**Right-angle connector for battery cables**

**Who needs it and why**
- Builders of energy storage cabinets join battery modules with heavy DC cables. Space in front of the panels is short, and fitters work close to charged modules.
- They need a single-pole, right-angle cable plug and its panel receptacle, sold as a pair without cables or panel screws.

**Electrical**
- 1500 V DC, 400 A continuous; 10 kA for the 5 ms a fuse needs to clear
- Mated resistance at most 0.2 mΩ; temperature rise at most 50 K
- Creepage at least 20 mm when mated
- Parted only with the circuit dead, but both mating faces finger-safe to IEC 60529 IPXXB

**Use**
- One person mates it with at most 100 N and releases it without tools, with at most 20 N of thumb force
- It locks by itself, and the cable can leave in any direction along the panel
- It withstands a 150 N pull away from the panel, on the plug or at the cable exit, and 150 N on the rear cable
- IP67 when mated and cabled; plastics V-0

**Must fit**
- Panel: 8 mm thick, 35 mm cut-out, four blind M6 holes on a 38 mm square, 12 mm washers
- Cables: 150 mm² copper, front jacket 21 to 23 mm, minimum bend radius 110 mm
- Crimp barrels: 17 mm bore, at least 25 mm deep

**Size and mass**
- At most 65 mm in front of the panel and 70 mm behind it
- Flange within 65 × 65 mm; plug reach from contact axis to cable exit at most 125 mm
- At most 600 g a pair

**Business**
- 50,000 pairs a year
- Factory cost aim: €18 a pair
- We are a connector maker working in plastics and copper. Assembly is by hand, with no room for glue or potting that must cure.

The designer's answer:

**What 400 A and a short cabinet ask for**

At 0.2 mΩ the pair would lose 400² × 0.0002 = 32 W. I aim for 3.5 A/mm² or less in the long copper parts and accept more only over short lengths. The cable needs a 110 mm bend radius, so a straight plug cannot fit within 65 mm of the panel. The current must turn inside the plug.

The hardest mechanical case is 150 N at the cable exit. With the exit 112.5 mm from the contact axis, that gives 150 × 0.1125 = 17 N·m. The plug needs a long guide as well as a latch.

**Turning the corner in copper**

A milled copper elbow is solid and simple. But at 22 mm round and 104 mm long, drilled 28 mm deep for the crimp, it weighs about 300 g, half of what the whole pair may weigh. A 22 × 2.5 mm copper tube of that length weighs about 140 g. I press one end flat into a 5 mm tongue and leave the other end as the crimp barrel. The cost aim and the mass limit both favour this.

The tube has 153 mm² of copper, so it carries 2.6 A/mm². A turned socket stands at right angles on the tongue, its spigot laser-welded into a 15 mm hole. Lug and socket are then silvered together.

The receptacle's contact pin is turned from copper bar. Its barrel, 23.5 mm outside and 17 mm inside, carries 1.9 A/mm².

**A contact that stays springy when warm**

A slotted copper socket would save a part, but soft copper is a poor spring when warm. I separate the two jobs: a copper socket carries current, and a beryllium copper crown spring presses on the 12 mm pin.

The crown has 23 strips of 1.2 × 0.5 mm. Each touches the pin at its waist and the socket at both ends, so the current has 23 × 1.2 × 0.5 × 2 = 28 mm². That is 14.5 A/mm², over 8 to 9 mm between heavy copper. At 10 kA for 5 ms the strips warm by about 7 K. The pin spreads each strip by 0.25 mm, for an estimated 7 N.

The socket's mouth is 13.15 mm and runs onto the pin's 13 mm root at the end of the stroke. A side pull therefore bears on solid copper before it can unload the strips.

**Keeping fingers out of both halves**

Recessing the pin is not enough, since a 12 mm test finger enters a 23.5 mm bore. A plastic cap stands 9 mm beyond the pin's tip and leaves a gap of about 6 mm to the shroud. In the plug, the socket lies 8 mm behind the nose's tip, and a central plastic post narrows the opening to about 5 mm.

The post has to go somewhere when mated, so the pin is hollow, with a 5 mm bore. This leaves 93 mm² and 4.3 A/mm². At the groove that holds the cap it is 65 mm² and 6.1 A/mm², for less than 2 mm. That is the price of the finger guard.

Behind the panel, a bare barrel would stand at up to 1500 V inside the cabinet. A V-0 heat-shrink sleeve rated for 1500 V DC covers it, from 5.5 mm over the receptacle's rear end to 7 mm over the cable's jacket. Its hot-melt lining bonds to both, since these overlaps alone would fall short of 20 mm of creepage. Shrunk, it is 31.6 mm outside and still passes the 35 mm cut-out.

**A lock that works at every angle**

A bayonet locks only at set angles. I run a groove all round the receptacle's shroud, and a tooth on a sliding button drops into it. The plug can then swivel while locked. Its face stands 10 mm off the flange, which clears an M6 cap head and washer of 7.6 mm.

The tooth sits on the far side of the contact axis from the thumb, so pressing moves it away from the shroud. It engages by 1.4 mm at its tip and clears the ring by 0.6 mm after the 2.5 mm stroke. Ring and tooth have 16° ramps for mating and square faces against a pull. The neck behind the ring is 2 mm thick; 150 N over about 10 mm of arc shears it at 7.5 MPa, with bending on top. At the cable exit, if the plug tips on the shroud's far rim, the tooth sees up to 150 × 127.5 / 27.5 = about 700 N, and the neck 35 MPa. How nose and latch share that load must be worked out before release.

The return spring has 0.6 mm wire and 11 coils, about 1.9 N/mm. Compressed 3.5 mm at rest and 6 mm when pressed, it gives 7 and 11 N.

The ribbed nose guides the plug over about 32 mm, with 0.17 mm a side. Even if the latch groove took the full 17 N·m, its 28.6 mm outside and 23.4 mm bore would see about 13 MPa.

**Five leak paths**

- Panel to flange: a 2 mm silicone gasket pressed to 1.6 mm as the flange's rim meets the panel.
- Pin to housing: an O-ring squeezed 20%.
- Plug to receptacle: a silicone bead at the root of the nose, squeezed 0.4 mm a side in the shroud's mouth. A welded ring traps its foot.
- Nut to plug: an O-ring squeezed 20% as the nut reaches its stop.
- Cable to nut: a ribbed silicone seal inside a slotted collet.

The collet stands over the crimp, so the seal grips the jacket just beyond the barrel and the reach stays short. The nut's 18° cone closes the collet by 1.2 mm across in its last 2 mm of travel.

**Processes for 50,000 pairs**

The volume pays for injection moulds. Housings, cap, button, retainer and nut are PA6-GF30 V0; the collet is unfilled PA6 V0, because its fingers flex. Draft and blind coring slots are built into the housings.

The plug housing is moulded over the welded copper. This holds and insulates the contact without screws or potting. The melt must not crush the flattened tube, so a feed hole lets it inside, while a mandrel backs the round barrel.

The crown is stamped from strip, the gasket die-cut and the two shaped seals moulded. O-rings, the heat-shrink sleeve and the 13 × 1 mm DIN 471 circlip are bought.

**Assembly without waiting for glue**

1. Fit the O-ring to the pin and press the pin into the receptacle from the rear. Fit the circlip in front of the web, snap in the cap and stretch the gasket over the collar.
2. Weld socket to lug, silver them and mould the plug housing round them.
3. Insert the crown, stretch on the nose seal and weld in its retainer ultrasonically.
4. Put the return spring on the button's peg, hook the tooth under the nose and push until the barbs catch.
5. Add the tail O-ring, collet, cable seal and nut. The fitter threads the last three onto the cable before crimping.
6. Pack the heat-shrink sleeve with the receptacle. The fitter threads it onto the rear cable, crimps, then shrinks it on; its lining sets as it cools.

**Check against the brief**

- **Voltage and creepage:** creepage met. The shortest path, from the lug's end along the jacket to the nut's cable exit, is 22.5 mm against 20, with the jacket cut close to the barrel. The 1500 V withstand is to be tested, also at the heat-shrink sleeve's bonded ends.
- **400 A, resistance and rise:** to be tested; estimates are 0.08 mΩ and 40 K.
- **10 kA for 5 ms:** to be tested. A fault lasting a second would destroy the crown.
- **Finger safety:** to be tested; the finger should stop about 4 mm short of metal on both faces.
- **Mating force:** to be tested; estimate 80 to 90 N.
- **Release:** no tools needed. The spring takes 11 N of the 20 N; friction is to be tested.
- **Parted only when dead:** not enforced, as there is no interlock. The buyer must confirm that the cabinet's isolation procedure covers it.
- **Self-locking, any direction:** direction met; the groove runs through 360° and the plug's face clears the screw heads by 2.4 mm. Whether the 7 N spring always seats the tooth is to be tested.
- **150 N pulls:** to be tested, above all at the cable exit, where bending and latch load combine; if the latch's share proves too high, the neck must be thickened and the tooth widened. On the rear cable, the circlip bears on the web at about 3 MPa.
- **IP67:** to be tested, mated and cabled.
- **V-0 plastics:** specified throughout; the grades' ratings must be checked at the thinnest walls, about 0.7 mm.
- **Panel:** met; the 34 mm collar enters the 35 mm cut-out, the 6.6 mm holes on a 38 mm square suit M6, and the 14 mm pads take the 12 mm washers.
- **Cables and barrels:** barrels met; bores are 17 mm, with 26.5 mm of depth in the receptacle and 28 mm of free barrel on the plug. Grip on 21 and 23 mm jackets is to be tested.
- **Size:** met at 54.7 mm in front (limit 65), 68 mm behind with the heat-shrink sleeve on (70), a 56 mm flange (65) and 112.5 mm reach with the nut loose (125).
- **Mass:** met at 520 g of 600, of which the rear barrel's heat-shrink sleeve takes 5 g.
- **Volume:** the processes suit 50,000 pairs; line capacity is to be tested.
- **Cost:** not costed; parts and assembly must be priced against the €18 before release. The pressed tube, moulded housings and snap fits serve it.
- **Assembly:** met; nothing cures.

Two weak spots remain. A worn crown or nose seal means replacing the whole plug. The rear barrel is covered only once the fitter has shrunk its sleeve on; if he leaves it off, the barrel is bare inside the cabinet, at up to 1500 V. That hazard stays open: the receptacle needs a captive cover, or the buyer must agree to inspect every sleeve before power-up.

design.py (build123d, millimetres) builds the pieces and their assembly, and ends with product, the parts list, where each made piece names the folder of its shop programs. Its other words: bodies: what moves as one, the first standing still; joins: how the copies of a body hold; joints: a tree, each at 0 in the pose drawn; after: joints that move first; holds_by: the pair that keeps a setting, or hand, or load; flexible: thin and springy; stops: copies that meet at the end of a range; springs: their two ends; order: each copy with the way it comes from, and how far; show: about six seconds of the product at work; stands: false if it is held, hung or bolted down; mounted: what a wall, door or bench holds; comes_out: pulls right out; bends: pressed aside as the other moves; limbs: a latch, tab or flap that bends as part of its piece; yearly: how many are made in a year; spec: the ratings, loads, sizes and flows of such a product; turn: leaves its place by turning; aside: pushed off its place meanwhile; tools: tool points with their payload.

FILE: design.py
"""Right-angle energy storage connector, one pole, 400 A, 1500 V DC: panel receptacle and latched cable plug."""
from math import pi, radians, sqrt, tan

from build123d import *


DRAFT = 0.6
PLAY = 0.2  # a side, between mouldings that slide
RAMP = 16  # lead-in of the latch, on ring and tooth alike
CRIMP_BORE = 17  # for 150 mm2; a hexagon die of 19 across flats compacts the pin's barrel by 12%, one of 17.5 the slimmer lug
DRILL_ANGLE = 140

# Receptacle and gasket: z along the pin, 0 at the panel side of the flange
FLANGE, FLANGE_T, FLANGE_R = 56, 8.5, 5
HOLE_PITCH, HOLE_D = 38, 6.6  # ISO 273 clearance for M6
FLANGE_RIM, FLANGE_FLOOR, SCREW_PAD, SCREW_LAND = 3, 5.6, 14, 11.5  # the pads take ISO 7089 M6 washers, at 1 N m
COLLAR_D, COLLAR_L = 34, 5.3
SLEEVE_D, SLEEVE_L = 29.6, 29
FIN_D, FIN_W, FIN_FIRST, FIN_PITCH, FINS = 33.4, 2.2, 10, 5.8, 3
SHROUD_D, SHROUD_TOP = 32, 36.5
RING_L, GROOVE_D, GROOVE_W = 4.4, 28.6, 4.8
LATCH_LAND = 0.8  # what the ramp leaves of ring and tooth
STIFFENER_W, STIFFENER_H, STIFFENER_TOP, STIFFENERS = 1.4, 1.4, 18, 4
SHROUD_BORE, MOUTH_D, MOUTH_L, NECK_R = 23.5, 26, 2.8, 0.4
WEB_FRONT, WEB_BACK = -5.5, -8.5
SEAL_BORE, SEAL_END, GRIP_BORE, GRIP_END = 22.4, -17, 23.4, -22.5
GASKET, GASKET_T, GASKET_R, GASKET_BORE, GASKET_HOLE, RECESS = 52, 2, 3.5, 33.2, 8, 1.6
BEAD_D, RELIEF = 40, 1.2

# Pin, in the receptacle's frame, and its cap
BARREL_D, BARREL_END, CRIMP_DEPTH = 23.5, -61, 26.5
SIGHT_D, SIGHT_AT = 4, -35.5
PIN_D, PIN_TIP, LAND_D = 12, 26, 22.2
ROOT_D, ROOT_END, PIN_BORE, PIN_BORE_L = 13, 9.7, 5, 26
PIN_RING, PIN_CORD, PIN_RING_AT, PIN_GROOVE_D, PIN_GROOVE_W = 19, 2, -12, 19.2, 2.65
CAP_HOLE, CAP_HOLE_L, CAP_LIP, CAP_GROOVE_D, CAP_GROOVE_W = 7, 8.2, 6, 7.8, 2
CLIP_T, CLIP_B, CLIP_LUG, CLIP_LUG_W, CLIP_HOLE, CLIP_GAP = 1, 2, 3.4, 3.4, 1.7, 3.3  # DIN 471 13 x 1
CLIP_GROOVE_D, CLIP_GROOVE_W, CLIP_AT = 12.4, 1.1, WEB_FRONT + 0.1
CAP_D, CAP_H, CAP_BARB, CAP_LEG_W = 11.4, 9, 0.3, 3
WRAP_FRONT, WRAP_STEP, WRAP_END, WRAP_T = -23.5, 4, -68, 1  # heat-shrink sleeve, as shrunk

# Plug housing: x along the pin, 0 at its front face; the cable leaves toward -y
HEAD_R, HEAD_BACK, BODY_BACK, FLARE_BACK = 19.2, 31.8, 30.5, 35
STEP_Y, FLARE_Y, CORNER_Y, SHOULDER_Y, SHOULDER_D, SHOULDER_ANGLE = -5, -29.5, -35, -42, 34.3, 38
TAIL_X, TAIL_END, THREAD_D, THREAD_PITCH = 17.2, -58.5, 32, 2.5
TAIL_RING, TAIL_CORD, TAIL_GROOVE_W = 28, 2.5, 4.5
CUFF_D, CUFF_L, CUFF_GROOVE = 24, 1.5, 1
RIB_FIRST, RIB_PITCH, RIB_R, RIB_H, RIB_ENDS = 12.8, 6.5, 1.3, 0.9, (-0.3, -0.3, -32.5)
WELL_D, WELL_L = 32.6, 18
NOSE_D, NOSE_BORE, NOSE_L, NOSE_RIB_W, NOSE_RIBS = 21.2, 14, 18.5, 2.4, 6
POST_D, POST_TIP = 4.5, 1 - NOSE_L
NOSE_SEAT_D, NOSE_SEAT_L, NOSE_SEAL_L, LIP_D, LIP_ROOT_D, FOOT_D, FOOT_T = 23.2, 4, 2.6, 26.8, 25, 28.6, 1.6
RETAINER_L, RETAINER_LIP = 2.8, 1.4
DISH, DISH_AT, DISH_R = (17.8, 26.4), (9.7, -24.2), 4.2
DISH_FLOOR, DISH_FLOOR_AT, DISH_FLOOR_R, DISH_Z = (15.8, 25), (9.4, -24.1), 2.5, 16.5
DISH_STEP = 2.6
PANEL_DEPTH, PANEL_Y, PANEL_Z = 1, (-33, -17.5), (2.5, 15)
LABEL, LABEL_Y = (4.5, 14), -37
WINDOW_Y, WINDOW_Z = (-32, -27), (7.5, 13)
CORE_SLOTS = [([(16, -18), (16, -26), (18, -26), (21, -21.4), (21, -18)], 12.6),  # outline, and z of the blind end
              ([(15.8, -13), (15.8, -20), (21.2, -20), (21.2, -13)], -12.8),
              ([(2.5, -11), (2.5, -15.5), (7, -15.5), (7, -11)], -14.7),
              ([(5.5, -34.5), (5.5, -40.3), (9, -40.3), (12.6, -34.5)], 14),
              ([(5.5, -38), (5.5, SHOULDER_Y - 1), (9, SHOULDER_Y - 1), (9, -38)], -13.7),
              ([(8, -34.5), (8, -39), (22, -39), (22, -34.5)], -16.3)]
FLARE_CORE, FLARE_CORE_X = [(-31, 17), (-34.3, 17), (-37.3, 12), (-39, 6)], 27  # half outline in y and z
COVER = 2.4  # plastic between the flare's pocket and the live lug

# Latch button, in the plug's frame
BUTTON, BUTTON_AT, BUTTON_R, BUTTON_TOP = (11.4, 16), (8.3, -25.3), 2, 23
RIDGE, RIDGE_Y, RIDGE_PITCH = (7.5, 1), -20, 2
STROKE = 2.5
SKIRT_END, HEEL_END, SKIRT_WALL, ROOF = 11, 12.3, 1.2, 2.5
ARM_H, ARM_END, SLIT, BARB, BARB_W = 4, -30.7, 1, 0.7, 1.5
STEM_BACK, STEM_END, GUIDE_H = -19.9, -13.5, 6.8
TOOTH_X, TOOTH_TIP, TOOTH_TOP, TOOTH_CLEAR, SLOT_TOP = (9.2, 13.4), -9, -2, 0.6, 6.5
SPRING_D, SPRING_WIRE, SPRING_COILS, SPRING_FREE, SPRING_FITTED = 4.4, 0.6, 11, 18.5, 15
SPRING_Y, SPRING_SEAT, PEG_D, PEG_L = -22.4, 0.8, 3.3, 11.5

# Socket (z along the pin, 0 at its mouth), crown spring and lug
SOCKET_D, SOCKET_RECESS, SOCKET_BORE, SOCKET_DEPTH = 18, 8, 13, 27.5
SEAT_D, GUIDE_D, GUIDE_L = 13.8, 13.15, 2
SPIGOT_HOLE, SPIGOT_PLAY = 15, 0.05
CROWN_T, CROWN_L, CROWN_BAND, CROWN_SIDES, STRIP_W, PRELOAD = 0.5, 21.5, 2, 24, 1.2, 0.25
CROWN_KNEE, CROWN_WAIST, CROWN_FOOT = 3, 12, 20  # from the band's end
TUBE_D, LUG_END = 22, -88
TONGUE_TIP, TONGUE_R, TONGUE_ROOT = 16, 17, -22
FEED_D, FEED_Y, LINER, MANDREL_TIP = 5, -38.5, 1.5, -30

# Gland nut, collet and seal: z along the cable, 0 at the end that faces the housing
NUT_GAP, NUT_TURN, NUT_L, NUT_D, NUT_AF = 2, 48, 68.5, 38, 36.6
NUT_COLLAR_D, NUT_COLLAR_L, NUT_BODY_END, NECK_D, NECK_START = 35, 5.5, 50.5, 33, 58
FLUTE_W, FLUTE_DEPTH, FLUTE_PITCH, FLUTES, FLATS = 1.8, 0.6, 2.5, 4, 6
THREAD_START, EXIT_D = 4.8, 26
ENTRY_D, ENTRY_L = 33.4, 1.7  # lead-in, wider than the tail's O-ring
NUT_BORE, THREAD_END, CONE_START, CONE_ANGLE, THROAT_D, THROAT_END = 29.3, 17.5, 58.1, 18, 25.4, 66
COLLET_D, COLLET_WALL, COLLET_L, COLLET_SEAT, LEDGE_D, FINGERS, FINGER_GAP = 29, 1.3, 44, 30, 24.5, 10, 1.4
JACKET_D = 22  # this seal takes 1 either way; other mandrels in its mould give the sizes for jackets of 19 to 24
SEAL_L, SEAL_HEAD_D, SEAL_HEAD_L, SEAL_RIB, SEAL_RIBS_AT = 19, 26.2, 3.5, 1.4, (6, 10.5, 17)

# Sizes that follow
SLOPE = tan(radians(DRAFT))
AXIS_Z = FLANGE / 2
PANEL_X = WELL_L - SHROUD_TOP
TUBE_WALL = (TUBE_D - CRIMP_BORE) / 2
TONGUE_T = 2 * TUBE_WALL
TONGUE_W = pi * (TUBE_D - TUBE_WALL) / 2 + TUBE_WALL
TAPER_L = 1.2 * TUBE_D
SOCKET_X = SOCKET_RECESS - NOSE_L
SOCKET_L = TAIL_X + TUBE_D / 2 - TONGUE_T - SOCKET_X
SEAT_END = GUIDE_L + CROWN_L + 2 * PLAY
CROWN_R = sqrt(SEAT_D ** 2 - STRIP_W ** 2) / 2  # both edges of each strip bear on the seat
CROWN_BEND = 2 * CROWN_T
CROWN_RISE = CROWN_R - CROWN_T - PIN_D / 2 + PRELOAD
FLOOR_Z = STEM_END - STROKE
SPRING_Z = FLOOR_Z - SPRING_SEAT
NUT_Y = SHOULDER_Y - NUT_GAP
SEAL_D = COLLET_D - 2 * (COLLET_WALL + SLOPE * COLLET_SEAT)
ALONG_PIN, ALONG_CABLE = Rot(0, 90, 0), Rot(90, 0, 0)
SOCKET_AT, LUG_AT = Pos(SOCKET_X, 0, 0) * ALONG_PIN, Pos(TAIL_X, 0, 0)


def turned(*corners):
    """A solid of revolution about z, from (diameter, z) corners."""
    with BuildPart() as body:
        with BuildSketch(Plane.XZ):
            Polygon(*[(d / 2, z) for d, z in corners], align=None)
        revolve(axis=Axis.Z)
    return body.part


def patch(u, v):
    """A rectangle between two values on each axis of a sketch."""
    return Pos(sum(u) / 2, sum(v) / 2) * Face.make_rect(u[1] - u[0], v[1] - v[0])


def drill_point(d):
    return d / 2 / tan(radians(DRILL_ANGLE / 2))


def make_receptacle():
    ring, mouth = SHROUD_TOP - RING_L, SHROUD_TOP - MOUTH_L
    root_d = SHROUD_D + 2 * SLOPE * (ring - GROOVE_W - FLANGE_FLOOR)
    tip_d = SHROUD_D - 2 * (RING_L - LATCH_LAND) * tan(radians(RAMP))
    floor_d = SHROUD_BORE - 2 * SLOPE * (mouth - WEB_FRONT)
    with BuildPart() as housing:
        with BuildSketch():
            RectangleRounded(FLANGE, FLANGE, FLANGE_R)
        extrude(amount=FLANGE_T, taper=DRAFT)
        fillet(housing.edges().group_by(Axis.Z)[-1], 0.5)
        with BuildSketch():
            RectangleRounded(GASKET + PLAY, GASKET + PLAY, GASKET_R)
        extrude(amount=RECESS, mode=Mode.SUBTRACT)
        # Lands round the collar and the screws squeeze the gasket, which bulges into the relief between them
        with BuildSketch(Plane.XY.offset(RECESS)):
            RectangleRounded(GASKET + PLAY, GASKET + PLAY, GASKET_R)
            Circle(BEAD_D / 2, mode=Mode.SUBTRACT)
            with GridLocations(HOLE_PITCH, HOLE_PITCH, 2, 2):
                Circle(SCREW_LAND / 2, mode=Mode.SUBTRACT)
        extrude(amount=RELIEF, taper=2, mode=Mode.SUBTRACT)
        with BuildSketch(Plane.XY.offset(RECESS + RELIEF)):
            with GridLocations(HOLE_PITCH, HOLE_PITCH, 2, 2):
                Circle(HOLE_D / 2)
        extrude(amount=FLANGE_T, both=True, taper=-DRAFT, mode=Mode.SUBTRACT)
        # The flange is cored between its rim and its screw pads
        with BuildSketch(Plane.XY.offset(FLANGE_T)) as coring:
            Rectangle(FLANGE - 2 * FLANGE_RIM, FLANGE - 2 * FLANGE_RIM)
            with GridLocations(HOLE_PITCH + SCREW_PAD, HOLE_PITCH + SCREW_PAD, 2, 2):
                RectangleRounded(2 * SCREW_PAD, 2 * SCREW_PAD, SCREW_PAD / 2, mode=Mode.SUBTRACT)
            fillet(coring.vertices().filter_by(lambda v: Vector(v).length > FLANGE / 2 - FLANGE_RIM), 1.5)
        extrude(amount=FLANGE_FLOOR - FLANGE_T, taper=2, mode=Mode.SUBTRACT)
        # Rear sleeve with its creepage fins
        add(turned((0, RECESS), (COLLAR_D, RECESS), (COLLAR_D - 0.2, 0.4 - COLLAR_L), (COLLAR_D - 1, -COLLAR_L),
                   (SLEEVE_D, -COLLAR_L - 0.1), (SLEEVE_D, 0.4 - SLEEVE_L), (SLEEVE_D - 0.8, -SLEEVE_L), (0, -SLEEVE_L)))
        with BuildSketch(Plane.XZ) as fins:
            with Locations(*[(SLEEVE_D / 2, -FIN_FIRST - k * FIN_PITCH) for k in range(FINS)]):
                Trapezoid(FIN_W, (FIN_D - SLEEVE_D) / 2, 87, rotation=-90, align=(Align.CENTER, Align.MIN))
            fillet(fins.vertices().group_by(Axis.X)[-1], 0.5)
        revolve(axis=Axis.Z)
        # Shroud with the latch groove, and its four stiffeners
        add(turned((0, FLANGE_FLOOR), (root_d + 1, FLANGE_FLOOR), (root_d, FLANGE_FLOOR + 0.5), (SHROUD_D, ring - GROOVE_W),
                   (GROOVE_D, ring - GROOVE_W + 0.1), (GROOVE_D, ring), (SHROUD_D, ring),
                   (SHROUD_D, ring + LATCH_LAND), (tip_d, SHROUD_TOP), (0, SHROUD_TOP)))
        with BuildSketch(Plane.XY.offset(FLANGE_FLOOR)):
            with PolarLocations(SHROUD_D / 2, STIFFENERS):
                Rectangle(2 * STIFFENER_H, STIFFENER_W)
        extrude(amount=STIFFENER_TOP - FLANGE_FLOOR, taper=DRAFT)
        # Bores for the plug's nose and for the pin
        add(turned((0, SHROUD_TOP), (MOUTH_D + 1, SHROUD_TOP), (MOUTH_D, SHROUD_TOP - 0.7), (MOUTH_D, mouth), (SHROUD_BORE, mouth),
                   (floor_d, WEB_FRONT), (ROOT_D + PLAY, WEB_FRONT), (ROOT_D + PLAY, WEB_BACK + 0.5), (ROOT_D + 1.2, WEB_BACK),
                   (SEAL_BORE - 0.12, WEB_BACK), (SEAL_BORE + 0.1, SEAL_END + 1.5), (GRIP_BORE, SEAL_END + 0.3), (GRIP_BORE, GRIP_END),
                   (BARREL_D + 0.8, -SLEEVE_L), (0, -SLEEVE_L)), mode=Mode.SUBTRACT)
        # Both corners of the neck that carries the latch ring are rounded
        neck = housing.edges().filter_by(GeomType.CIRCLE).filter_by_position(Axis.Z, ring - 0.1, mouth + 0.1)
        fillet(neck.filter_by(lambda e: round(2 * e.radius, 2) in (GROOVE_D, MOUTH_D)), NECK_R)
    return housing.part


def make_gasket():
    with BuildPart() as gasket:
        with BuildSketch():
            RectangleRounded(GASKET, GASKET, GASKET_R)
            Circle(GASKET_BORE / 2, mode=Mode.SUBTRACT)  # stretched on the collar
            with GridLocations(HOLE_PITCH, HOLE_PITCH, 2, 2):
                Circle(GASKET_HOLE / 2, mode=Mode.SUBTRACT)
        extrude(amount=GASKET_T)
    return gasket.part


def make_pin():
    # The seat is drawn smooth; its knurl stands 0.5 over the receptacle's bore and keeps the pin from turning
    floor, groove, lip = BARREL_END + CRIMP_DEPTH, PIN_RING_AT - PIN_GROOVE_W / 2, PIN_TIP - CAP_LIP
    with BuildPart() as pin:
        add(turned((0, BARREL_END), (BARREL_D - 1, BARREL_END), (BARREL_D, BARREL_END + 0.5), (BARREL_D, SEAL_END), (LAND_D, SEAL_END + 1.2),
                   (LAND_D, groove), (PIN_GROOVE_D, groove), (PIN_GROOVE_D, groove + PIN_GROOVE_W), (LAND_D, groove + PIN_GROOVE_W),
                   (LAND_D, WEB_BACK - 0.5), (LAND_D - 1, WEB_BACK), (ROOT_D, WEB_BACK), (ROOT_D, CLIP_AT), (CLIP_GROOVE_D, CLIP_AT),
                   (CLIP_GROOVE_D, CLIP_AT + CLIP_GROOVE_W), (ROOT_D, CLIP_AT + CLIP_GROOVE_W), (ROOT_D, ROOT_END), (PIN_D, ROOT_END + 1),
                   (PIN_D, PIN_TIP - 1.5), (CAP_D, PIN_TIP), (0, PIN_TIP)))
        # Crimp bore with its entry chamfer and sight hole
        add(turned((0, BARREL_END), (CRIMP_BORE + 1.6, BARREL_END), (CRIMP_BORE, BARREL_END + 0.8), (CRIMP_BORE, floor),
                   (0, floor + drill_point(CRIMP_BORE))), mode=Mode.SUBTRACT)
        with BuildSketch(Plane.YZ):
            with Locations((0, SIGHT_AT)):
                Circle(SIGHT_D / 2)
        extrude(amount=-BARREL_D, mode=Mode.SUBTRACT)
        # Grooved hole for the cap, and the bore that takes the plug's post
        step, end = PIN_TIP - CAP_HOLE_L, PIN_TIP - PIN_BORE_L
        add(turned((0, PIN_TIP), (CAP_HOLE, PIN_TIP), (CAP_HOLE, lip), (CAP_GROOVE_D, lip), (CAP_GROOVE_D, lip - CAP_GROOVE_W),
                   (CAP_HOLE, lip - CAP_GROOVE_W), (CAP_HOLE, step), (PIN_BORE, step - drill_point(CAP_HOLE - PIN_BORE)),
                   (PIN_BORE, end), (0, end - drill_point(PIN_BORE))), mode=Mode.SUBTRACT)
    return pin.part


def make_circlip():
    # Holds the pin against the plug's push and the cable's pull
    inner, across = CLIP_GROOVE_D / 2, (CLIP_GAP + CLIP_LUG_W) / 2
    down = sqrt((inner + CLIP_LUG - CLIP_HOLE) ** 2 - across ** 2)
    with BuildPart() as ring:
        with BuildSketch() as flat:
            with Locations((0, 0.2 * CLIP_B)):
                Circle(inner + 0.8 * CLIP_B)
            with Locations((-across, -0.6 * inner), (across, -0.6 * inner)):
                Rectangle(CLIP_LUG_W, inner + CLIP_LUG, align=(Align.CENTER, Align.MAX))
            Circle(inner + CLIP_LUG, mode=Mode.INTERSECT)
            Circle(inner, mode=Mode.SUBTRACT)
            Rectangle(CLIP_GAP, inner + 2 * CLIP_LUG, align=(Align.CENTER, Align.MAX), mode=Mode.SUBTRACT)
            fillet(flat.vertices(), 0.15 * CLIP_B)
            with Locations((-across, -down), (across, -down)):
                Circle(CLIP_HOLE / 2, mode=Mode.SUBTRACT)
        extrude(amount=CLIP_T)
    return ring.part


def make_touch_cap():
    # A finger wedges between this sleeve and the shroud before it reaches the pin; two barbed legs snap into the pin
    stem, barb, hook, end = CAP_HOLE - 0.05, CAP_HOLE + 2 * CAP_BARB, -CAP_LIP - 0.1, 0.1 - CAP_LIP - CAP_GROOVE_W
    with BuildPart() as cap:
        with BuildSketch():
            Rectangle(CAP_D, CAP_LEG_W)
        extrude(amount=end, taper=DRAFT)
        add(turned((0, 0), (stem, 0), (stem, hook), (barb, hook), (barb, hook - 0.4), (stem - 0.3, end), (0, end)), mode=Mode.INTERSECT)
        add(turned((0, 0), (CAP_D, 0), (CAP_D - 0.2, CAP_H - 1), (CAP_D - 1.4, CAP_H), (0, CAP_H)))
        add(turned((0, end), (PIN_BORE + 0.2, end), (PIN_BORE, 0), (PIN_BORE + 0.2, CAP_H - 1), (PIN_BORE + 2, CAP_H), (0, CAP_H)), mode=Mode.SUBTRACT)
    return cap.part


def make_barrel_sleeve():
    # Heat-shrink over the receptacle's rear end and the pin's barrel; its free end grips the cable's jacket
    step = -SLEEVE_L - WRAP_STEP
    with BuildPart() as sleeve:
        add(turned((SLEEVE_D, WRAP_FRONT), (SLEEVE_D + 2 * WRAP_T, WRAP_FRONT), (SLEEVE_D + 2 * WRAP_T, -SLEEVE_L), (BARREL_D + 2 * WRAP_T, step),
                   (BARREL_D + 2 * WRAP_T, WRAP_END), (BARREL_D, WRAP_END), (BARREL_D, step), (SLEEVE_D, -SLEEVE_L)))
    return sleeve.part


def make_socket():
    # Its mouth guides the pin's root and keeps the crown spring in; its spigot is welded into the lug
    top, spigot = SOCKET_L + TONGUE_T, SPIGOT_HOLE - SPIGOT_PLAY
    with BuildPart() as socket:
        add(turned((0, 0), (SOCKET_D, 0), (SOCKET_D, SOCKET_L), (spigot, SOCKET_L), (spigot, top), (0, top)))
        add(turned((0, 0), (GUIDE_D + 0.3, 0), (GUIDE_D, 0.3), (GUIDE_D, GUIDE_L), (SEAT_D, GUIDE_L), (SEAT_D, SEAT_END), (SOCKET_BORE, SEAT_END),
                   (SOCKET_BORE, SOCKET_DEPTH), (POST_D, SOCKET_DEPTH + drill_point(SOCKET_BORE - POST_D)), (POST_D, top), (0, top)), mode=Mode.SUBTRACT)
    return socket.part


def make_crown_spring():
    # A split cage of waisted strips, sprung into its seat and drawn before the pin spreads it; each strip then presses with 7 N
    # The band nearer the mouth is parted into feet, which slide on the socket's bore
    waist = [(CROWN_R, CROWN_BAND), (CROWN_R, CROWN_KNEE), (CROWN_R - CROWN_RISE, CROWN_WAIST), (CROWN_R, CROWN_FOOT), (CROWN_R, CROWN_L)]
    step = 360 / CROWN_SIDES
    with BuildPart() as strip:
        with BuildSketch(Plane.XZ):
            Polygon(*waist, *[(r - CROWN_T, z) for r, z in reversed(waist)], align=None)
        extrude(amount=STRIP_W / 2, both=True)
    with BuildPart() as crown:
        with BuildSketch() as band:
            RegularPolygon(CROWN_R, CROWN_SIDES, major_radius=False, rotation=step / 2)
            fillet(band.vertices(), CROWN_BEND + CROWN_T)
            offset(amount=-CROWN_T, mode=Mode.SUBTRACT)
            seam = [Vector(r, -STRIP_W / 2).rotate(Axis.Z, step) for r in (CROWN_R - 1, CROWN_R + 1)]
            Polygon(*[(p.X, -p.Y) for p in seam], *[(p.X, p.Y) for p in reversed(seam)], align=None, mode=Mode.SUBTRACT)
        extrude(amount=CROWN_BAND)
        with PolarLocations(0, CROWN_SIDES - 1, step, 360 - step):
            add(strip.part)
    return crown.part


def pressed_tube(inset):
    """The lug from the root of its tongue to its open end, inset from the outside."""
    root, round_again = Plane.XZ.offset(-TONGUE_ROOT), Plane.XZ.offset(TAPER_L - TONGUE_ROOT)
    d = TUBE_D - 2 * inset
    with BuildPart() as tube:
        with BuildSketch(root.offset(0.5) if inset > 0 else root):  # the plies part just past the root
            with Locations(((TUBE_D - TONGUE_T) / 2, 0)):
                RectangleRounded(max(TONGUE_T - 2 * inset, 0.15), TONGUE_W - 2 * inset, max(-inset, 0.05))
        with BuildSketch(round_again):
            RectangleRounded(d - 0.05, d - 0.05, d / 2 - 0.05)
        loft(ruled=True)
        with BuildSketch(round_again):
            Circle(d / 2)
        extrude(amount=round_again.origin.Y - LUG_END)
    return tube.part


def make_cable_lug():
    """Copper tube with one end pressed flat; the origin is where the socket's axis crosses the tube's."""
    with BuildPart() as lug:
        # Tongue, rounded to lie inside the plug's head
        with BuildSketch(Plane.YZ.offset(TUBE_D / 2)):
            with Locations((TONGUE_TIP - TONGUE_R, 0)):
                Circle(TONGUE_R)
            add(patch((TONGUE_ROOT, 0), (-TUBE_D, TUBE_D)))
            Rectangle(-2 * LUG_END, TONGUE_W, mode=Mode.INTERSECT)
            Circle(SPIGOT_HOLE / 2, mode=Mode.SUBTRACT)
        extrude(amount=-TONGUE_T)
        add(pressed_tube(0))
        add(pressed_tube(TUBE_WALL), mode=Mode.SUBTRACT)
        # This hole lets the melt into the taper, so that its flat walls have the same pressure on both sides
        with BuildSketch(Plane.YZ.offset(TUBE_D / 2)):
            with Locations((FEED_Y, 0)):
                Circle(FEED_D / 2)
        extrude(amount=-TONGUE_T, mode=Mode.SUBTRACT)
    return lug.part


def elbow():
    """The plug housing before any hollow is cut."""
    with BuildPart() as body:
        with BuildSketch(Plane.YZ):
            Circle(HEAD_R)
            add(patch((SHOULDER_Y, 0), (-HEAD_R, HEAD_R)))
        extrude(amount=FLARE_BACK + 1)
        with BuildSketch():
            Polygon((-1, HEAD_R + 1), (-1, SHOULDER_Y - 1), (FLARE_BACK, SHOULDER_Y - 1), (FLARE_BACK, CORNER_Y), (BODY_BACK, FLARE_Y),
                    (BODY_BACK, STEP_Y - 2), (HEAD_BACK, STEP_Y), (HEAD_BACK, HEAD_R + 1), align=None)
        extrude(amount=HEAD_R + 1, both=True, taper=DRAFT, mode=Mode.INTERSECT)
        rim = body.edges().filter_by(lambda e: abs(e.center().Z) > HEAD_R - 1 or e.center().Y > 0 and abs(e.center().Z) > 1)
        fillet(rim.filter_by(lambda e: e.center().X > BODY_BACK - 1 and e.center().Y > FLARE_Y), 1)
        fillet(body.edges().filter_by(lambda e: e.center().X < 0.1 and e.center().Y > CORNER_Y), 0.5)
        # Conical shoulder, O-ring groove, threaded tail and the cuff round the barrel
        rise = FLANGE * tan(radians(SHOULDER_ANGLE))
        with Locations(LUG_AT * Pos(0, SHOULDER_Y) * ALONG_CABLE):
            add(turned((SHOULDER_D, 0), (SHOULDER_D + 2 * FLANGE, 0), (SHOULDER_D + 2 * FLANGE, -rise)), mode=Mode.SUBTRACT)
            end = SHOULDER_Y - TAIL_END
            add(turned((0, 0), (TAIL_RING + 1.6, 0), (TAIL_RING, TAIL_GROOVE_W - 1.6), (TAIL_RING, TAIL_GROOVE_W), (THREAD_D, TAIL_GROOVE_W + 0.1),
                       (THREAD_D, end - 1.5), (THREAD_D - 3, end), (CUFF_D + 2 * CUFF_GROOVE, end), (CUFF_D + 2 * CUFF_GROOVE, end - CUFF_GROOVE),
                       (CUFF_D, end - CUFF_GROOVE), (CUFF_D - 0.1, end + CUFF_L), (0, end + CUFF_L)))
        # Grip ribs round the head
        for k, rib_end in enumerate(RIB_ENDS):
            with BuildSketch(Plane.YZ.offset(RIB_FIRST + k * RIB_PITCH - RIB_R)):
                Circle(HEAD_R + RIB_H)
                add(patch((rib_end, 0), (-HEAD_R - RIB_H, HEAD_R + RIB_H)))
                split(bisect_by=Plane.YZ.offset(rib_end))
            rib = extrude(amount=2 * RIB_R, mode=Mode.PRIVATE)
            add(rib.fillet(RIB_R - 0.1, rib.edges().filter_by(Plane.YZ).filter_by(Axis.Z, reverse=True)))
    return body.part


def nose():
    """The ribbed sleeve over the socket, with the seal's seat at its root."""
    seat = WELL_L - NOSE_SEAT_L
    with BuildPart() as sleeve:
        add(turned((0, SOCKET_X), (NOSE_BORE, SOCKET_X), (NOSE_BORE + 0.4, -NOSE_L), (NOSE_D, -NOSE_L),
                   (NOSE_D + 0.7, seat - 0.4), (NOSE_SEAT_D, seat + 0.6), (NOSE_SEAT_D + 0.15, WELL_L + RETAINER_L), (0, WELL_L + RETAINER_L)))
        with BuildSketch(Plane.XY.offset(seat + 0.8)):
            with PolarLocations(NOSE_SEAT_D / 2 - 0.02, NOSE_RIBS, 90):
                RectangleRounded(2, NOSE_RIB_W, 0.7, align=(Align.MAX, Align.CENTER))
        extrude(amount=-seat - NOSE_L, taper=DRAFT)
        # One lead-in over the tip and the ribs' ends
        add(turned((NOSE_D - 1, -NOSE_L), (NOSE_SEAT_D, -NOSE_L), (NOSE_SEAT_D, 1.5 - NOSE_L)), mode=Mode.SUBTRACT)
    return ALONG_PIN * sleeve.part


def front_hollows():
    """The well for the shroud, two sunk panels, the label field, and the window that both barbs catch in."""
    with BuildPart() as hollows:
        with BuildSketch(Plane.YZ.offset(WELL_L + RETAINER_L)):
            Circle(WELL_D / 2)
        extrude(amount=-WELL_L - RETAINER_L, taper=-DRAFT)
        with BuildSketch(Plane.YZ) as panels:
            add(patch(PANEL_Y, PANEL_Z))
            Circle(HEAD_R + 2, mode=Mode.SUBTRACT)
            fillet(panels.vertices(), 0.8)
            mirror(about=Plane.XZ)
        extrude(amount=PANEL_DEPTH, dir=(1, 0, 0))
        with BuildSketch(Plane.YZ):
            with Locations((LABEL_Y, 0)):
                Rectangle(*LABEL)
        extrude(amount=0.3)
        with BuildSketch(Plane.YZ):
            add(patch(WINDOW_Y, WINDOW_Z))
        extrude(amount=BUTTON_AT[0] + BUTTON[0] / 2 + BARB + PLAY)
    return hollows.part


def dish():
    """The thumb's hollow round the button."""
    with BuildPart() as hollow:
        with BuildSketch(Plane.XY.offset(HEAD_R)):
            with Locations(DISH_AT):
                RectangleRounded(*DISH, DISH_R)
        with BuildSketch(Plane.XY.offset(DISH_Z)):
            with Locations(DISH_FLOOR_AT):
                RectangleRounded(*DISH_FLOOR, DISH_FLOOR_R)
        loft(ruled=True)
        # Behind the button its floor steps down, which cores the corner over the well
        with BuildSketch(Plane.XY.offset(DISH_Z)):
            with Locations(DISH_FLOOR_AT):
                RectangleRounded(*DISH_FLOOR, DISH_FLOOR_R)
            add(patch((BUTTON_AT[0], HEAD_BACK), (STEM_BACK + 1, 0)), mode=Mode.INTERSECT)
        extrude(amount=-DISH_STEP, taper=DRAFT)
    return hollow.part


def button_pocket():
    with BuildPart() as pocket:
        # Shaft with two guides for the stem and a funnelled seat for the spring
        with BuildSketch(Plane.XY.offset(DISH_Z)):
            with Locations(BUTTON_AT):
                RectangleRounded(BUTTON[0] + 2 * PLAY, BUTTON[1] + 2 * PLAY, BUTTON_R)
        extrude(amount=FLOOR_Z - DISH_Z, taper=DRAFT)
        with BuildSketch(Plane.XY.offset(FLOOR_Z)):
            with Locations((BUTTON_AT[0], STEM_BACK - PLAY)), GridLocations(BUTTON[0], 0, 2, 1):
                Rectangle(4.5, 2.5, align=(Align.CENTER, Align.MAX))
        extrude(amount=GUIDE_H, taper=DRAFT, mode=Mode.SUBTRACT)
        with BuildSketch(Plane.XY.offset(SPRING_Z)):
            with Locations((BUTTON_AT[0], SPRING_Y)):
                Circle(SPRING_D / 2 + PLAY)
        extrude(amount=SPRING_SEAT, taper=-30)
    return pocket.part


def tooth_slot():
    # Room for the tooth, open to the far side so that it drains
    with BuildPart() as slot:
        with BuildSketch(Plane.XY.offset(SLOT_TOP)):
            add(patch((TOOTH_X[0] - 0.1, TOOTH_X[1] + 0.1), (STEM_BACK + 0.5, TOOTH_TIP + 0.1)))
        extrude(amount=-HEAD_R - SLOT_TOP, taper=-DRAFT)
    return slot.part


def far_side_coring():
    # Blind slots in the far side core out the thickest sections, clear of the well and 2 from the lug
    # The slot beside the tail ends in a square notch under the shoulder
    with BuildPart() as slots:
        for outline, top in CORE_SLOTS:
            with BuildSketch(Plane.XY.offset(-HEAD_R)):
                Polygon(*outline, align=None)
            slot = extrude(amount=HEAD_R + top, taper=DRAFT, mode=Mode.PRIVATE)
            add(slot.fillet(0.5, slot.edges().filter_by(Plane.XY, reverse=True)))
    return slots.part


def flare_coring():
    # A pocket in the back of the flare, down to the lug's cover
    with BuildPart() as pocket:
        with BuildSketch(Plane.YZ.offset(FLARE_BACK)):
            Polygon(*FLARE_CORE, *[(y, -z) for y, z in reversed(FLARE_CORE)], align=None)
        extrude(amount=FLARE_CORE_X - FLARE_BACK, taper=1)
        add(LUG_AT * pressed_tube(-COVER), mode=Mode.SUBTRACT)
    return pocket.part


def guard_post():
    # Moulded through the socket's floor; it keeps a finger out of the nose and enters the hollow pin
    root, back = SOCKET_X + SOCKET_DEPTH + drill_point(SOCKET_BORE - POST_D), TAIL_X + TUBE_D / 2
    with BuildPart() as post:
        add(turned((0, POST_TIP), (POST_D - 2 * SLOPE * (root - POST_TIP), POST_TIP), (POST_D, root), (POST_D, back), (0, back)))
        fillet(post.edges().group_by(Axis.Z)[0], 1)
    return ALONG_PIN * post.part


def barrel_hollow():
    # A mandrel backs the lug's barrel and shuts its bore; its chisel nose leaves a lining in the taper
    shoulder, nose_d = TAPER_L - TONGUE_ROOT + 1, CRIMP_BORE - 2 * LINER
    slant = Vector(TAPER_L, 0, CRIMP_BORE).normalized()
    with BuildPart() as hollow:
        add(turned((0, -MANDREL_TIP), (nose_d - 0.6, -MANDREL_TIP), (nose_d, shoulder), (0, shoulder)))
        split(bisect_by=Plane((CRIMP_BORE / 2, 0, -TONGUE_ROOT), z_dir=slant).offset(LINER))
        with BuildSketch(Plane.XY.offset(shoulder)):
            Circle(CRIMP_BORE / 2)
        extrude(amount=-LUG_END - shoulder)
    return LUG_AT * ALONG_CABLE * hollow.part


def make_plug_housing():
    with BuildPart() as housing:
        add(elbow())
        for hollow in (front_hollows(), dish(), button_pocket(), tooth_slot(), far_side_coring(), flare_coring()):
            add(hollow, mode=Mode.SUBTRACT)
        add(nose())
        # Room of the lug and the socket, which it is moulded over
        add(LUG_AT * make_cable_lug(), mode=Mode.SUBTRACT)
        add(barrel_hollow(), mode=Mode.SUBTRACT)
        for d, length in ((SOCKET_D, SOCKET_L), (SPIGOT_HOLE, SOCKET_L + TONGUE_T)):
            with BuildSketch(Plane.YZ.offset(SOCKET_X)):
                Circle(d / 2)
            extrude(amount=length, mode=Mode.SUBTRACT)
        add(guard_post())
    return housing.part


def make_latch_button():
    x, y = BUTTON_AT
    half, seat = BUTTON[0] / 2, SPRING_Z + SPRING_FITTED
    arm_root = STEM_BACK - SLOPE * (SKIRT_END - STEM_END)
    # The tooth's edge is an arc that clears the shroud's ring when pressed
    clear_d, land = SHROUD_D + 2 * TOOTH_CLEAR, TOOTH_X[1] - LATCH_LAND
    bevel_d = clear_d + 2 * (land - TOOTH_X[0]) * tan(radians(RAMP))
    with BuildPart() as tooth:
        with BuildSketch(Plane.YZ.offset(TOOTH_X[0])):
            add(patch((STEM_BACK + 1, TOOTH_TIP), (STEM_END, TOOTH_TOP)))
        extrude(amount=TOOTH_X[1] - TOOTH_X[0])
        with Locations(Pos(0, 0, STROKE) * ALONG_PIN):
            add(turned((0, TOOTH_X[0]), (bevel_d, TOOTH_X[0]), (clear_d, land), (clear_d, TOOTH_X[1]), (0, TOOTH_X[1])), mode=Mode.SUBTRACT)
    with BuildPart() as button:
        with BuildSketch(Plane.XY.offset(DISH_Z)) as outline:
            with Locations(BUTTON_AT):
                RectangleRounded(*BUTTON, BUTTON_R)
        extrude(amount=BUTTON_TOP - DISH_Z, taper=DRAFT)
        fillet(button.edges().group_by(Axis.Z)[-1], 0.8)
        extrude(outline.sketch, amount=STEM_END - DISH_Z, taper=DRAFT)
        with BuildSketch(Plane.XY.offset(BUTTON_TOP)):
            with Locations((x, RIDGE_Y)), GridLocations(0, RIDGE_PITCH, 1, 2):
                Rectangle(*RIDGE)
        extrude(amount=0.3, taper=20)
        # Stem and hollow head
        with BuildSketch(Plane.XY.offset(STEM_END)):
            add(patch((0, 2 * x), (CORNER_Y, STEM_BACK)))
        extrude(amount=SKIRT_END - STEM_END, taper=DRAFT, mode=Mode.SUBTRACT)
        with BuildSketch(Plane.XY.offset(SKIRT_END)):
            add(patch((x - half + SKIRT_WALL, x + half - SKIRT_WALL), (y - BUTTON[1] / 2 + 1.5, arm_root)))
        extrude(amount=BUTTON_TOP - ROOF - SKIRT_END, taper=DRAFT, mode=Mode.SUBTRACT)
        # Two barbed arms, slit free of the skirt, and a short heel that lets the tooth be hooked in
        with BuildSketch(Plane.YZ):
            add(patch((ARM_END - SLIT, arm_root - 0.3), (SKIRT_END + ARM_H, SKIRT_END + ARM_H + SLIT)))
            add(patch((ARM_END - SLIT, ARM_END), (SKIRT_END, SKIRT_END + ARM_H)))
            add(patch((CORNER_Y, ARM_END), (SKIRT_END, HEEL_END)))
        extrude(amount=2 * x, mode=Mode.SUBTRACT)
        with BuildSketch(Plane.XZ.offset(-ARM_END).shift_origin((x, ARM_END, 0))):
            Polygon((half - 0.5, SKIRT_END), (half - 0.1, SKIRT_END), (half + BARB, WINDOW_Z[1] - 0.5), (half + BARB, WINDOW_Z[1]),
                    (half - 0.5, WINDOW_Z[1]), align=None)
            mirror(about=Plane.YZ)
        extrude(amount=BARB_W, dir=(0, 1, 0))
        # Rib with the peg that grips the spring's end coil and carries it to its seat
        with BuildSketch(Plane.XY.offset(seat)):
            add(patch((x - PEG_D / 2 - 0.1, x + PEG_D / 2 + 0.1), (SPRING_Y - SPRING_D / 2, STEM_BACK)))
        extrude(amount=BUTTON_TOP - ROOF - seat, taper=-DRAFT)
        with BuildSketch(Plane.XY.offset(seat)):
            with Locations((x, SPRING_Y)):
                Circle(PEG_D / 2)
        extrude(amount=-PEG_L, taper=2)
        add(tooth.part)
    return button.part


def make_return_spring():
    # Returns the button with 7 to 11 N
    with BuildPart() as spring:
        with BuildSketch():
            Circle(SPRING_D / 2)
            Circle(SPRING_D / 2 - SPRING_WIRE, mode=Mode.SUBTRACT)
        extrude(amount=SPRING_FITTED)
    return spring.part


def make_gland_nut():
    body_end_d = NUT_D - 2 * SLOPE * (NUT_BODY_END - NUT_COLLAR_L)
    bore_end_d = NUT_BORE - 2 * SLOPE * (CONE_START - THREAD_END)
    cone_end = CONE_START + (bore_end_d - THROAT_D) / 2 / tan(radians(CONE_ANGLE))
    with BuildPart() as fluted_flat:
        with BuildSketch(Plane.XY.offset(NUT_COLLAR_L)):
            with Locations((NUT_AF / 2, 0)):
                Rectangle(2, NUT_D / 2, align=(Align.MIN, Align.CENTER))
                with GridLocations(0, FLUTE_PITCH, 1, FLUTES):
                    Polygon((0, -FLUTE_W / 2), (0, FLUTE_W / 2), (-FLUTE_DEPTH, 0), align=None)
        extrude(amount=NECK_START - NUT_COLLAR_L, dir=(-SLOPE, 0, 1))
    with BuildPart() as nut:
        add(turned((ENTRY_D, 0), (NUT_COLLAR_D, 0), (NUT_COLLAR_D + 0.2, NUT_COLLAR_L), (NUT_D - 1.2, NUT_COLLAR_L), (NUT_D, NUT_COLLAR_L + 0.6),
                   (body_end_d, NUT_BODY_END), (NECK_D, NECK_START), (NECK_D - 0.4, NUT_L), (EXIT_D, NUT_L), (THROAT_D - 0.1, THROAT_END),
                   (THROAT_D, cone_end), (bore_end_d, CONE_START), (NUT_BORE, THREAD_END), (THREAD_D, THREAD_END), (THREAD_D, ENTRY_L)))
        fillet(nut.edges().group_by(Axis.Z)[-1], 1.2)
        with PolarLocations(0, FLATS):
            add(fluted_flat.part, mode=Mode.SUBTRACT)
    return nut.part


def make_collet():
    # Stands on the tail, over the crimp; the nut's cone closes its fingers on the seal, by 1.2 across
    tip_d, ledge = COLLET_D - 2 * SLOPE * COLLET_L, COLLET_SEAT - COLLET_WALL
    with BuildPart() as collet:
        add(turned((COLLET_D - 2 * COLLET_WALL, 0), (COLLET_D, 0), (tip_d, COLLET_L), (SEAL_D + 0.3, COLLET_L), (SEAL_D, COLLET_SEAT),
                   (LEDGE_D, COLLET_SEAT), (LEDGE_D, ledge), (SEAL_D, ledge)))
        with BuildSketch(Plane.XY.offset(COLLET_SEAT + 0.5)):
            with PolarLocations(SEAL_D / 2, FINGERS):
                Rectangle(4 * COLLET_WALL, FINGER_GAP)
        extrude(amount=COLLET_L - COLLET_SEAT, taper=-1, mode=Mode.SUBTRACT)
    return collet.part


def make_cable_seal():
    # Its ribs are stretched over the jacket; the collet squeezes two of them, and the third backs the head in the nut's throat
    bore, sleeve_d, head = JACKET_D + 1.4, SEAL_D + 0.3, SEAL_L - SEAL_HEAD_L
    crest = bore - 2 * SEAL_RIB
    ribs = [corner for z in reversed(SEAL_RIBS_AT) for corner in ((bore, z + SEAL_RIB), (crest, z + 0.2), (crest, z - 0.2), (bore, z - SEAL_RIB))]
    with BuildPart() as seal:
        add(turned((bore, 0), (sleeve_d, 0), (sleeve_d, head), (SEAL_HEAD_D, head + 0.8), (SEAL_HEAD_D, SEAL_L - 1),
                   (THROAT_D - 0.4, SEAL_L), (bore, SEAL_L), *ribs))
    return seal.part


def make_nose_seal():
    # Its bead seals in the shroud's mouth; its foot lies behind the retainer
    foot, crest = RETAINER_L - FOOT_T, 1.1 - NOSE_SEAL_L
    with BuildPart() as seal:
        add(turned((NOSE_SEAT_D, RETAINER_L), (FOOT_D, RETAINER_L), (FOOT_D, foot), (LIP_ROOT_D, foot), (LIP_ROOT_D, crest + 1.1),
                   (LIP_D, crest + 0.2), (LIP_D, crest - 0.2), (LIP_ROOT_D, -NOSE_SEAL_L), (NOSE_SEAT_D, -NOSE_SEAL_L)))
    return seal.part


def make_seal_retainer():
    # Shuts the nose seal's foot in at the bottom of the well; the shroud bottoms on it
    bore, recess = LIP_ROOT_D + 2 * PLAY, FOOT_D + 4 * PLAY
    with BuildPart() as ring:
        add(turned((bore, 0), (WELL_D, 0), (WELL_D, RETAINER_L - 0.3), (WELL_D - 0.6, RETAINER_L), (recess, RETAINER_L),
                   (recess, RETAINER_LIP), (bore, RETAINER_LIP)))
    return ring.part


def make_o_ring(bore, cord):
    with BuildPart() as ring:
        Torus((bore + cord) / 2, cord / 2)
    return ring.part

if __name__ == "__main__":
    plug = Pos(0, 0, AXIS_Z)
    panel = plug * Pos(PANEL_X, 0, 0) * ALONG_PIN
    tail = plug * LUG_AT * ALONG_CABLE
    assembly = Compound(children=[
        panel * make_receptacle(),  # Receptacle-1
        panel * Pos(0, 0, RECESS - GASKET_T) * make_gasket(),  # Gasket-1
        panel * make_pin(),  # Contact pin-1
        panel * Pos(0, 0, PIN_RING_AT) * make_o_ring(PIN_RING, PIN_CORD),  # Pin O-ring-1
        panel * Pos(0, 0, CLIP_AT) * make_circlip(),  # Circlip-1
        panel * Pos(0, 0, PIN_TIP) * make_touch_cap(),  # Touch cap-1
        panel * make_barrel_sleeve(),  # Barrel sleeve-1
        plug * make_plug_housing(),  # Plug housing-1
        plug * LUG_AT * make_cable_lug(),  # Cable lug-1
        plug * SOCKET_AT * make_socket(),  # Contact socket-1
        plug * SOCKET_AT * Pos(0, 0, SEAT_END - PLAY) * Rot(180, 0, 0) * make_crown_spring(),  # Crown spring-1
        plug * make_latch_button(),  # Latch button-1
        plug * Pos(BUTTON_AT[0], SPRING_Y, SPRING_Z) * make_return_spring(),  # Return spring-1
        plug * Pos(WELL_L, 0, 0) * ALONG_PIN * make_nose_seal(),  # Nose seal-1
        plug * Pos(WELL_L, 0, 0) * ALONG_PIN * make_seal_retainer(),  # Seal retainer-1
        tail * Pos(0, 0, TAIL_GROOVE_W - TAIL_CORD / 2 - SHOULDER_Y) * make_o_ring(TAIL_RING, TAIL_CORD),  # Tail O-ring-1
        tail * Pos(0, 0, -TAIL_END) * make_collet(),  # Collet-1
        tail * Pos(0, 0, COLLET_SEAT - TAIL_END) * make_cable_seal(),  # Cable seal-1
        tail * Pos(0, 0, -NUT_Y) * Rot(0, 0, NUT_TURN) * make_gland_nut(),  # Gland nut-1
    ])

ORANGE, DARK_RED = "#f8741c plastic", "#7a1616 plastic"
PULL_OFF = WELL_L + NOSE_L + 4
NUT_TIGHT, NUT_OFF = 360 * NUT_GAP / THREAD_PITCH, 360 * (TAIL_END - NUT_Y) / THREAD_PITCH

product = {
    "name": "Right-angle energy storage connector",
    "yearly": 50000,
    "pieces": {
        "Receptacle": {"folder": "receptacle", "material": "PA6-GF30 V0", "finish": ORANGE},
        "Gasket": {"folder": "gasket", "material": "silicone", "finish": "white plastic"},
        "Contact pin": {"folder": "pin", "material": "copper ETP", "finish": "silver"},
        "Touch cap": {"folder": "touch_cap", "material": "PA6-GF30 V0", "finish": ORANGE},
        "Plug housing": {"folder": "plug_housing", "material": "PA6-GF30 V0", "finish": ORANGE,
                         "threads": [{"male": True, "d": THREAD_D, "pitch": THREAD_PITCH,
                                      "from": [TAIL_X, SHOULDER_Y - TAIL_GROOVE_W, 0], "to": [TAIL_X, TAIL_END, 0]}]},
        "Cable lug": {"folder": "cable_lug", "material": "copper ETP", "finish": "silver"},
        "Contact socket": {"folder": "socket", "material": "copper ETP", "finish": "silver"},
        # The strip is mill-hardened C17410 HT, 48% IACS, yield 750 MPa
        "Crown spring": {"folder": "crown_spring", "material": "beryllium copper", "finish": "silver", "flexible": True},
        "Latch button": {"folder": "latch_button", "material": "PA6-GF30 V0", "finish": ORANGE},
        "Return spring": {"folder": "return_spring", "material": "stainless steel 304", "finish": "stainless steel"},
        "Nose seal": {"folder": "nose_seal", "material": "silicone", "finish": DARK_RED},
        "Seal retainer": {"folder": "seal_retainer", "material": "PA6-GF30 V0", "finish": ORANGE},
        "Collet": {"folder": "collet", "material": "PA6 V0", "finish": "black plastic", "flexible": True},
        "Cable seal": {"folder": "cable_seal", "material": "silicone", "finish": DARK_RED},
        "Gland nut": {"folder": "gland_nut", "material": "PA6-GF30 V0", "finish": ORANGE,
                      "threads": [{"male": False, "d": THREAD_D, "pitch": THREAD_PITCH, "from": [0, 0, THREAD_START], "to": [0, 0, THREAD_END]}]},
        "Circlip": {"bought": f"shaft circlip DIN 471 {ROOT_D} x {CLIP_T}, groove {CLIP_GROOVE_D} x {CLIP_GROOVE_W}",
                    "material": "stainless steel 420", "finish": "stainless steel", "grams": 0.5},
        "Pin O-ring": {"bought": f"ORING {PIN_RING}x{PIN_CORD}", "material": "silicone", "finish": DARK_RED},
        "Tail O-ring": {"bought": f"ORING {TAIL_RING}x{TAIL_CORD}", "material": "silicone", "finish": DARK_RED},
        "Barrel sleeve": {"bought": "heat-shrink sleeve 35/12 x 47, hot-melt lined, V-0, 1500 V DC",
                          "material": "polyolefin V0", "finish": "black plastic", "grams": 5},
    },
    "bodies": {
        "receptacle": ["Receptacle-1", "Gasket-1", "Contact pin-1", "Pin O-ring-1", "Circlip-1", "Touch cap-1", "Barrel sleeve-1"],
        "plug": ["Plug housing-1", "Cable lug-1", "Contact socket-1", "Crown spring-1", "Return spring-1",
                 "Nose seal-1", "Seal retainer-1", "Tail O-ring-1", "Collet-1", "Cable seal-1"],
        "button": ["Latch button-1"],
        "nut": ["Gland nut-1"],
    },
    "joins": [
        ["Contact pin-1", "Receptacle-1", "press"],
        ["Circlip-1", "Contact pin-1", "snap"],
        ["Touch cap-1", "Contact pin-1", "snap"],
        ["Barrel sleeve-1", "Contact pin-1", "press"],  # shrunk on
        ["Barrel sleeve-1", "Receptacle-1", "press"],
        ["Contact socket-1", "Cable lug-1", "weld"],  # by laser, round the spigot and through both plies
        ["Plug housing-1", "Cable lug-1", "overmould"],
        ["Plug housing-1", "Contact socket-1", "overmould"],
        ["Crown spring-1", "Contact socket-1", "snap"],
        ["Gasket-1", "Receptacle-1", "press"],  # stretched on the collar, then clamped by the panel
        ["Nose seal-1", "Plug housing-1", "press"],
        ["Seal retainer-1", "Plug housing-1", "weld"],  # ultrasonic shear joint, drawn without the 0.2 that melts
        ["Collet-1", "Cable seal-1", "clamp"],
    ],
    "joints": [
        # Only pulling off needs the button; the plug swivels while latched, and latches by itself when pushed on
        {"name": "plug", "type": "turn-slide", "on": "receptacle", "moves": "plug", "at": [0, 0, AXIS_Z], "axis": [1, 0, 0],
         "range": {"slide": [0, PULL_OFF], "turn": [-180, 180]}, "after": {"button": STROKE}, "comes_out": True,
         "holds_by": ["Nose seal-1", "Receptacle-1"]},
        {"name": "button", "type": "slide", "on": "plug", "moves": "button", "at": [*BUTTON_AT, AXIS_Z + DISH_Z], "axis": [0, 0, -1], "range": [0, STROKE]},
        # At 0 the nut is loose, as sold; it seals and grips the cable at its stop
        {"name": "gland", "type": "screw", "on": "plug", "moves": "nut", "at": [TAIL_X, NUT_Y, AXIS_Z], "axis": [0, 1, 0],
         "pitch": THREAD_PITCH, "range": [NUT_OFF, NUT_TIGHT], "comes_out": True},
    ],
    "stops": [
        {"joint": "plug.slide", "at": 0, "between": ["Plug housing-1", "Receptacle-1"]},
        {"joint": "button", "at": 0, "between": ["front barb", "Plug housing-1"]},
        {"joint": "button", "at": STROKE, "between": ["Latch button-1", "Plug housing-1"]},
        {"joint": "gland", "at": NUT_TIGHT, "between": ["Gland nut-1", "Plug housing-1"]},
    ],
    "limbs": [{"name": name, "of": "Latch button-1", "axis": [0, 0, -side], "range": [0, 5],
               "at": [BUTTON_AT[0] + side * (BUTTON[0] - SKIRT_WALL) / 2, STEM_BACK - 0.6, SKIRT_END + ARM_H / 2],
               "box": [[BUTTON_AT[0] + side * BUTTON[0] / 2 - 2, ARM_END - SLIT / 2, SKIRT_END - SLIT / 2],
                       [BUTTON_AT[0] + side * BUTTON[0] / 2 + 2, STEM_BACK - 0.6, SKIRT_END + ARM_H + SLIT / 2]]}
              for name, side in (("front barb", -1), ("rear barb", 1))],
    "bends": [["Crown spring-1", "Contact pin-1"], ["Collet-1", "Gland nut-1"]],
    "springs": [{"copy": "Return spring-1", "from": ["plug", [BUTTON_AT[0], SPRING_Y, AXIS_Z + SPRING_Z]],
                 "to": ["button", [BUTTON_AT[0], SPRING_Y, AXIS_Z + SPRING_Z + SPRING_FITTED]]}],
    "order": [
        {"put": ["Cable lug-1"]},
        {"put": ["Contact socket-1"], "from": [-1, 0, 0], "travel": 30},
        {"put": ["Plug housing-1"], "from": [0, 1, 0], "travel": 80},  # moulded round lug and socket, not slid on
        {"put": ["Crown spring-1"], "from": [-1, 0, 0], "travel": 36},
        {"put": ["Nose seal-1"], "from": [-1, 0, 0], "travel": 42},
        {"put": ["Seal retainer-1"], "from": [-1, 0, 0], "travel": 42},
        {"group": "latch", "steps": [{"put": ["Latch button-1"]}, {"put": ["Return spring-1"], "from": [0, 0, -1], "travel": 15}]},
        # The tooth goes down the pocket, then is hooked in under the nose
        {"put": ["@latch"], "path": [[0, 0, 4.5], [0, -2.3, 4.5], [0, -6.2, 0], [0, 0, 32]]},
        {"put": ["Tail O-ring-1"], "from": [0, -1, 0], "travel": 50},
        # The fitter threads nut, seal and collet onto the cable before he crimps it; no cable is drawn
        {"put": ["Collet-1"], "from": [0, -1, 0], "travel": 35},
        {"put": ["Cable seal-1"], "from": [0, -1, 0], "travel": 20},
        {"put": ["Gland nut-1"], "from": [0, -1, 0], "travel": 70},
        {"group": "pin", "steps": [{"put": ["Contact pin-1"]}, {"put": ["Pin O-ring-1"], "from": [1, 0, 0], "travel": 45}]},
        {"group": "receptacle", "steps": [
            {"put": ["Receptacle-1"]},
            {"put": ["@pin"], "from": [-1, 0, 0], "travel": 65},
            {"put": ["Circlip-1"], "from": [1, 0, 0], "travel": 45},  # pushed down a fitting sleeve, which spares the silver
            {"put": ["Touch cap-1"], "from": [1, 0, 0], "travel": 25},
            {"put": ["Gasket-1"], "from": [-1, 0, 0], "travel": 70},
            {"put": ["Barrel sleeve-1"], "from": [-1, 0, 0], "travel": 50}]},  # the fitter shrinks it on after crimping
        {"put": ["@receptacle"], "from": [-1, 0, 0], "travel": PULL_OFF,
         "aside": {name: [0, 0, -STROKE] for name in ("Latch button-1", "front barb", "rear barb")}},
    ],
    "show": [
        {"move": {"button": STROKE}, "seconds": 0.5},
        {"move": {"plug.slide": PULL_OFF}, "seconds": 1.2},
        {"move": {"plug.slide": 0}, "seconds": 1.2},
        {"move": {"button": 0}, "seconds": 0.3},
        {"move": {"plug.turn": -90}, "seconds": 1},
        {"move": {"plug.turn": 0}, "seconds": 1},
        {"move": {"gland": NUT_TIGHT}, "seconds": 1},
    ],
    "stands": False,
    "mounted": ["Receptacle-1"],
    "spec": {
        # Both mating faces are finger-safe (IEC 60529 IPXXB) when parted.
        # The fault current holds for the 5 ms in which the pack's fuse clears it; IP67 holds mated and cabled,
        # on a panel with blind tapped holes or sealed screws
        "volts": 1500, "amps": 400, "hz": 0, "ka": 10, "watts_lost": 13, "ip": 67, "grams": 520,
        "mates": [["Receptacle-1", f"holes {HOLE_PITCH}"], ["Contact pin-1", "crimp barrel 150 mm2"], ["Cable lug-1", "crimp barrel 150 mm2"]],
        "swap": {"pull": [1, 0, 0], "grip": "Plug housing-1", "release": "button", "live": False, "tools": False},
        "loads": [{"on": "Plug housing-1", "newtons": 150, "way": [1, 0, 0], "at": [HEAD_BACK, 0, AXIS_Z]},
                  {"on": "Gland nut-1", "newtons": 150, "way": [1, 0, 0], "at": [TAIL_X, NUT_Y - NUT_L, AXIS_Z]},
                  {"on": "Contact pin-1", "newtons": 150, "way": [-1, 0, 0], "at": [PANEL_X + BARREL_END, 0, AXIS_Z]},
                  {"joint": "button", "newtons": 25}],
    },
}
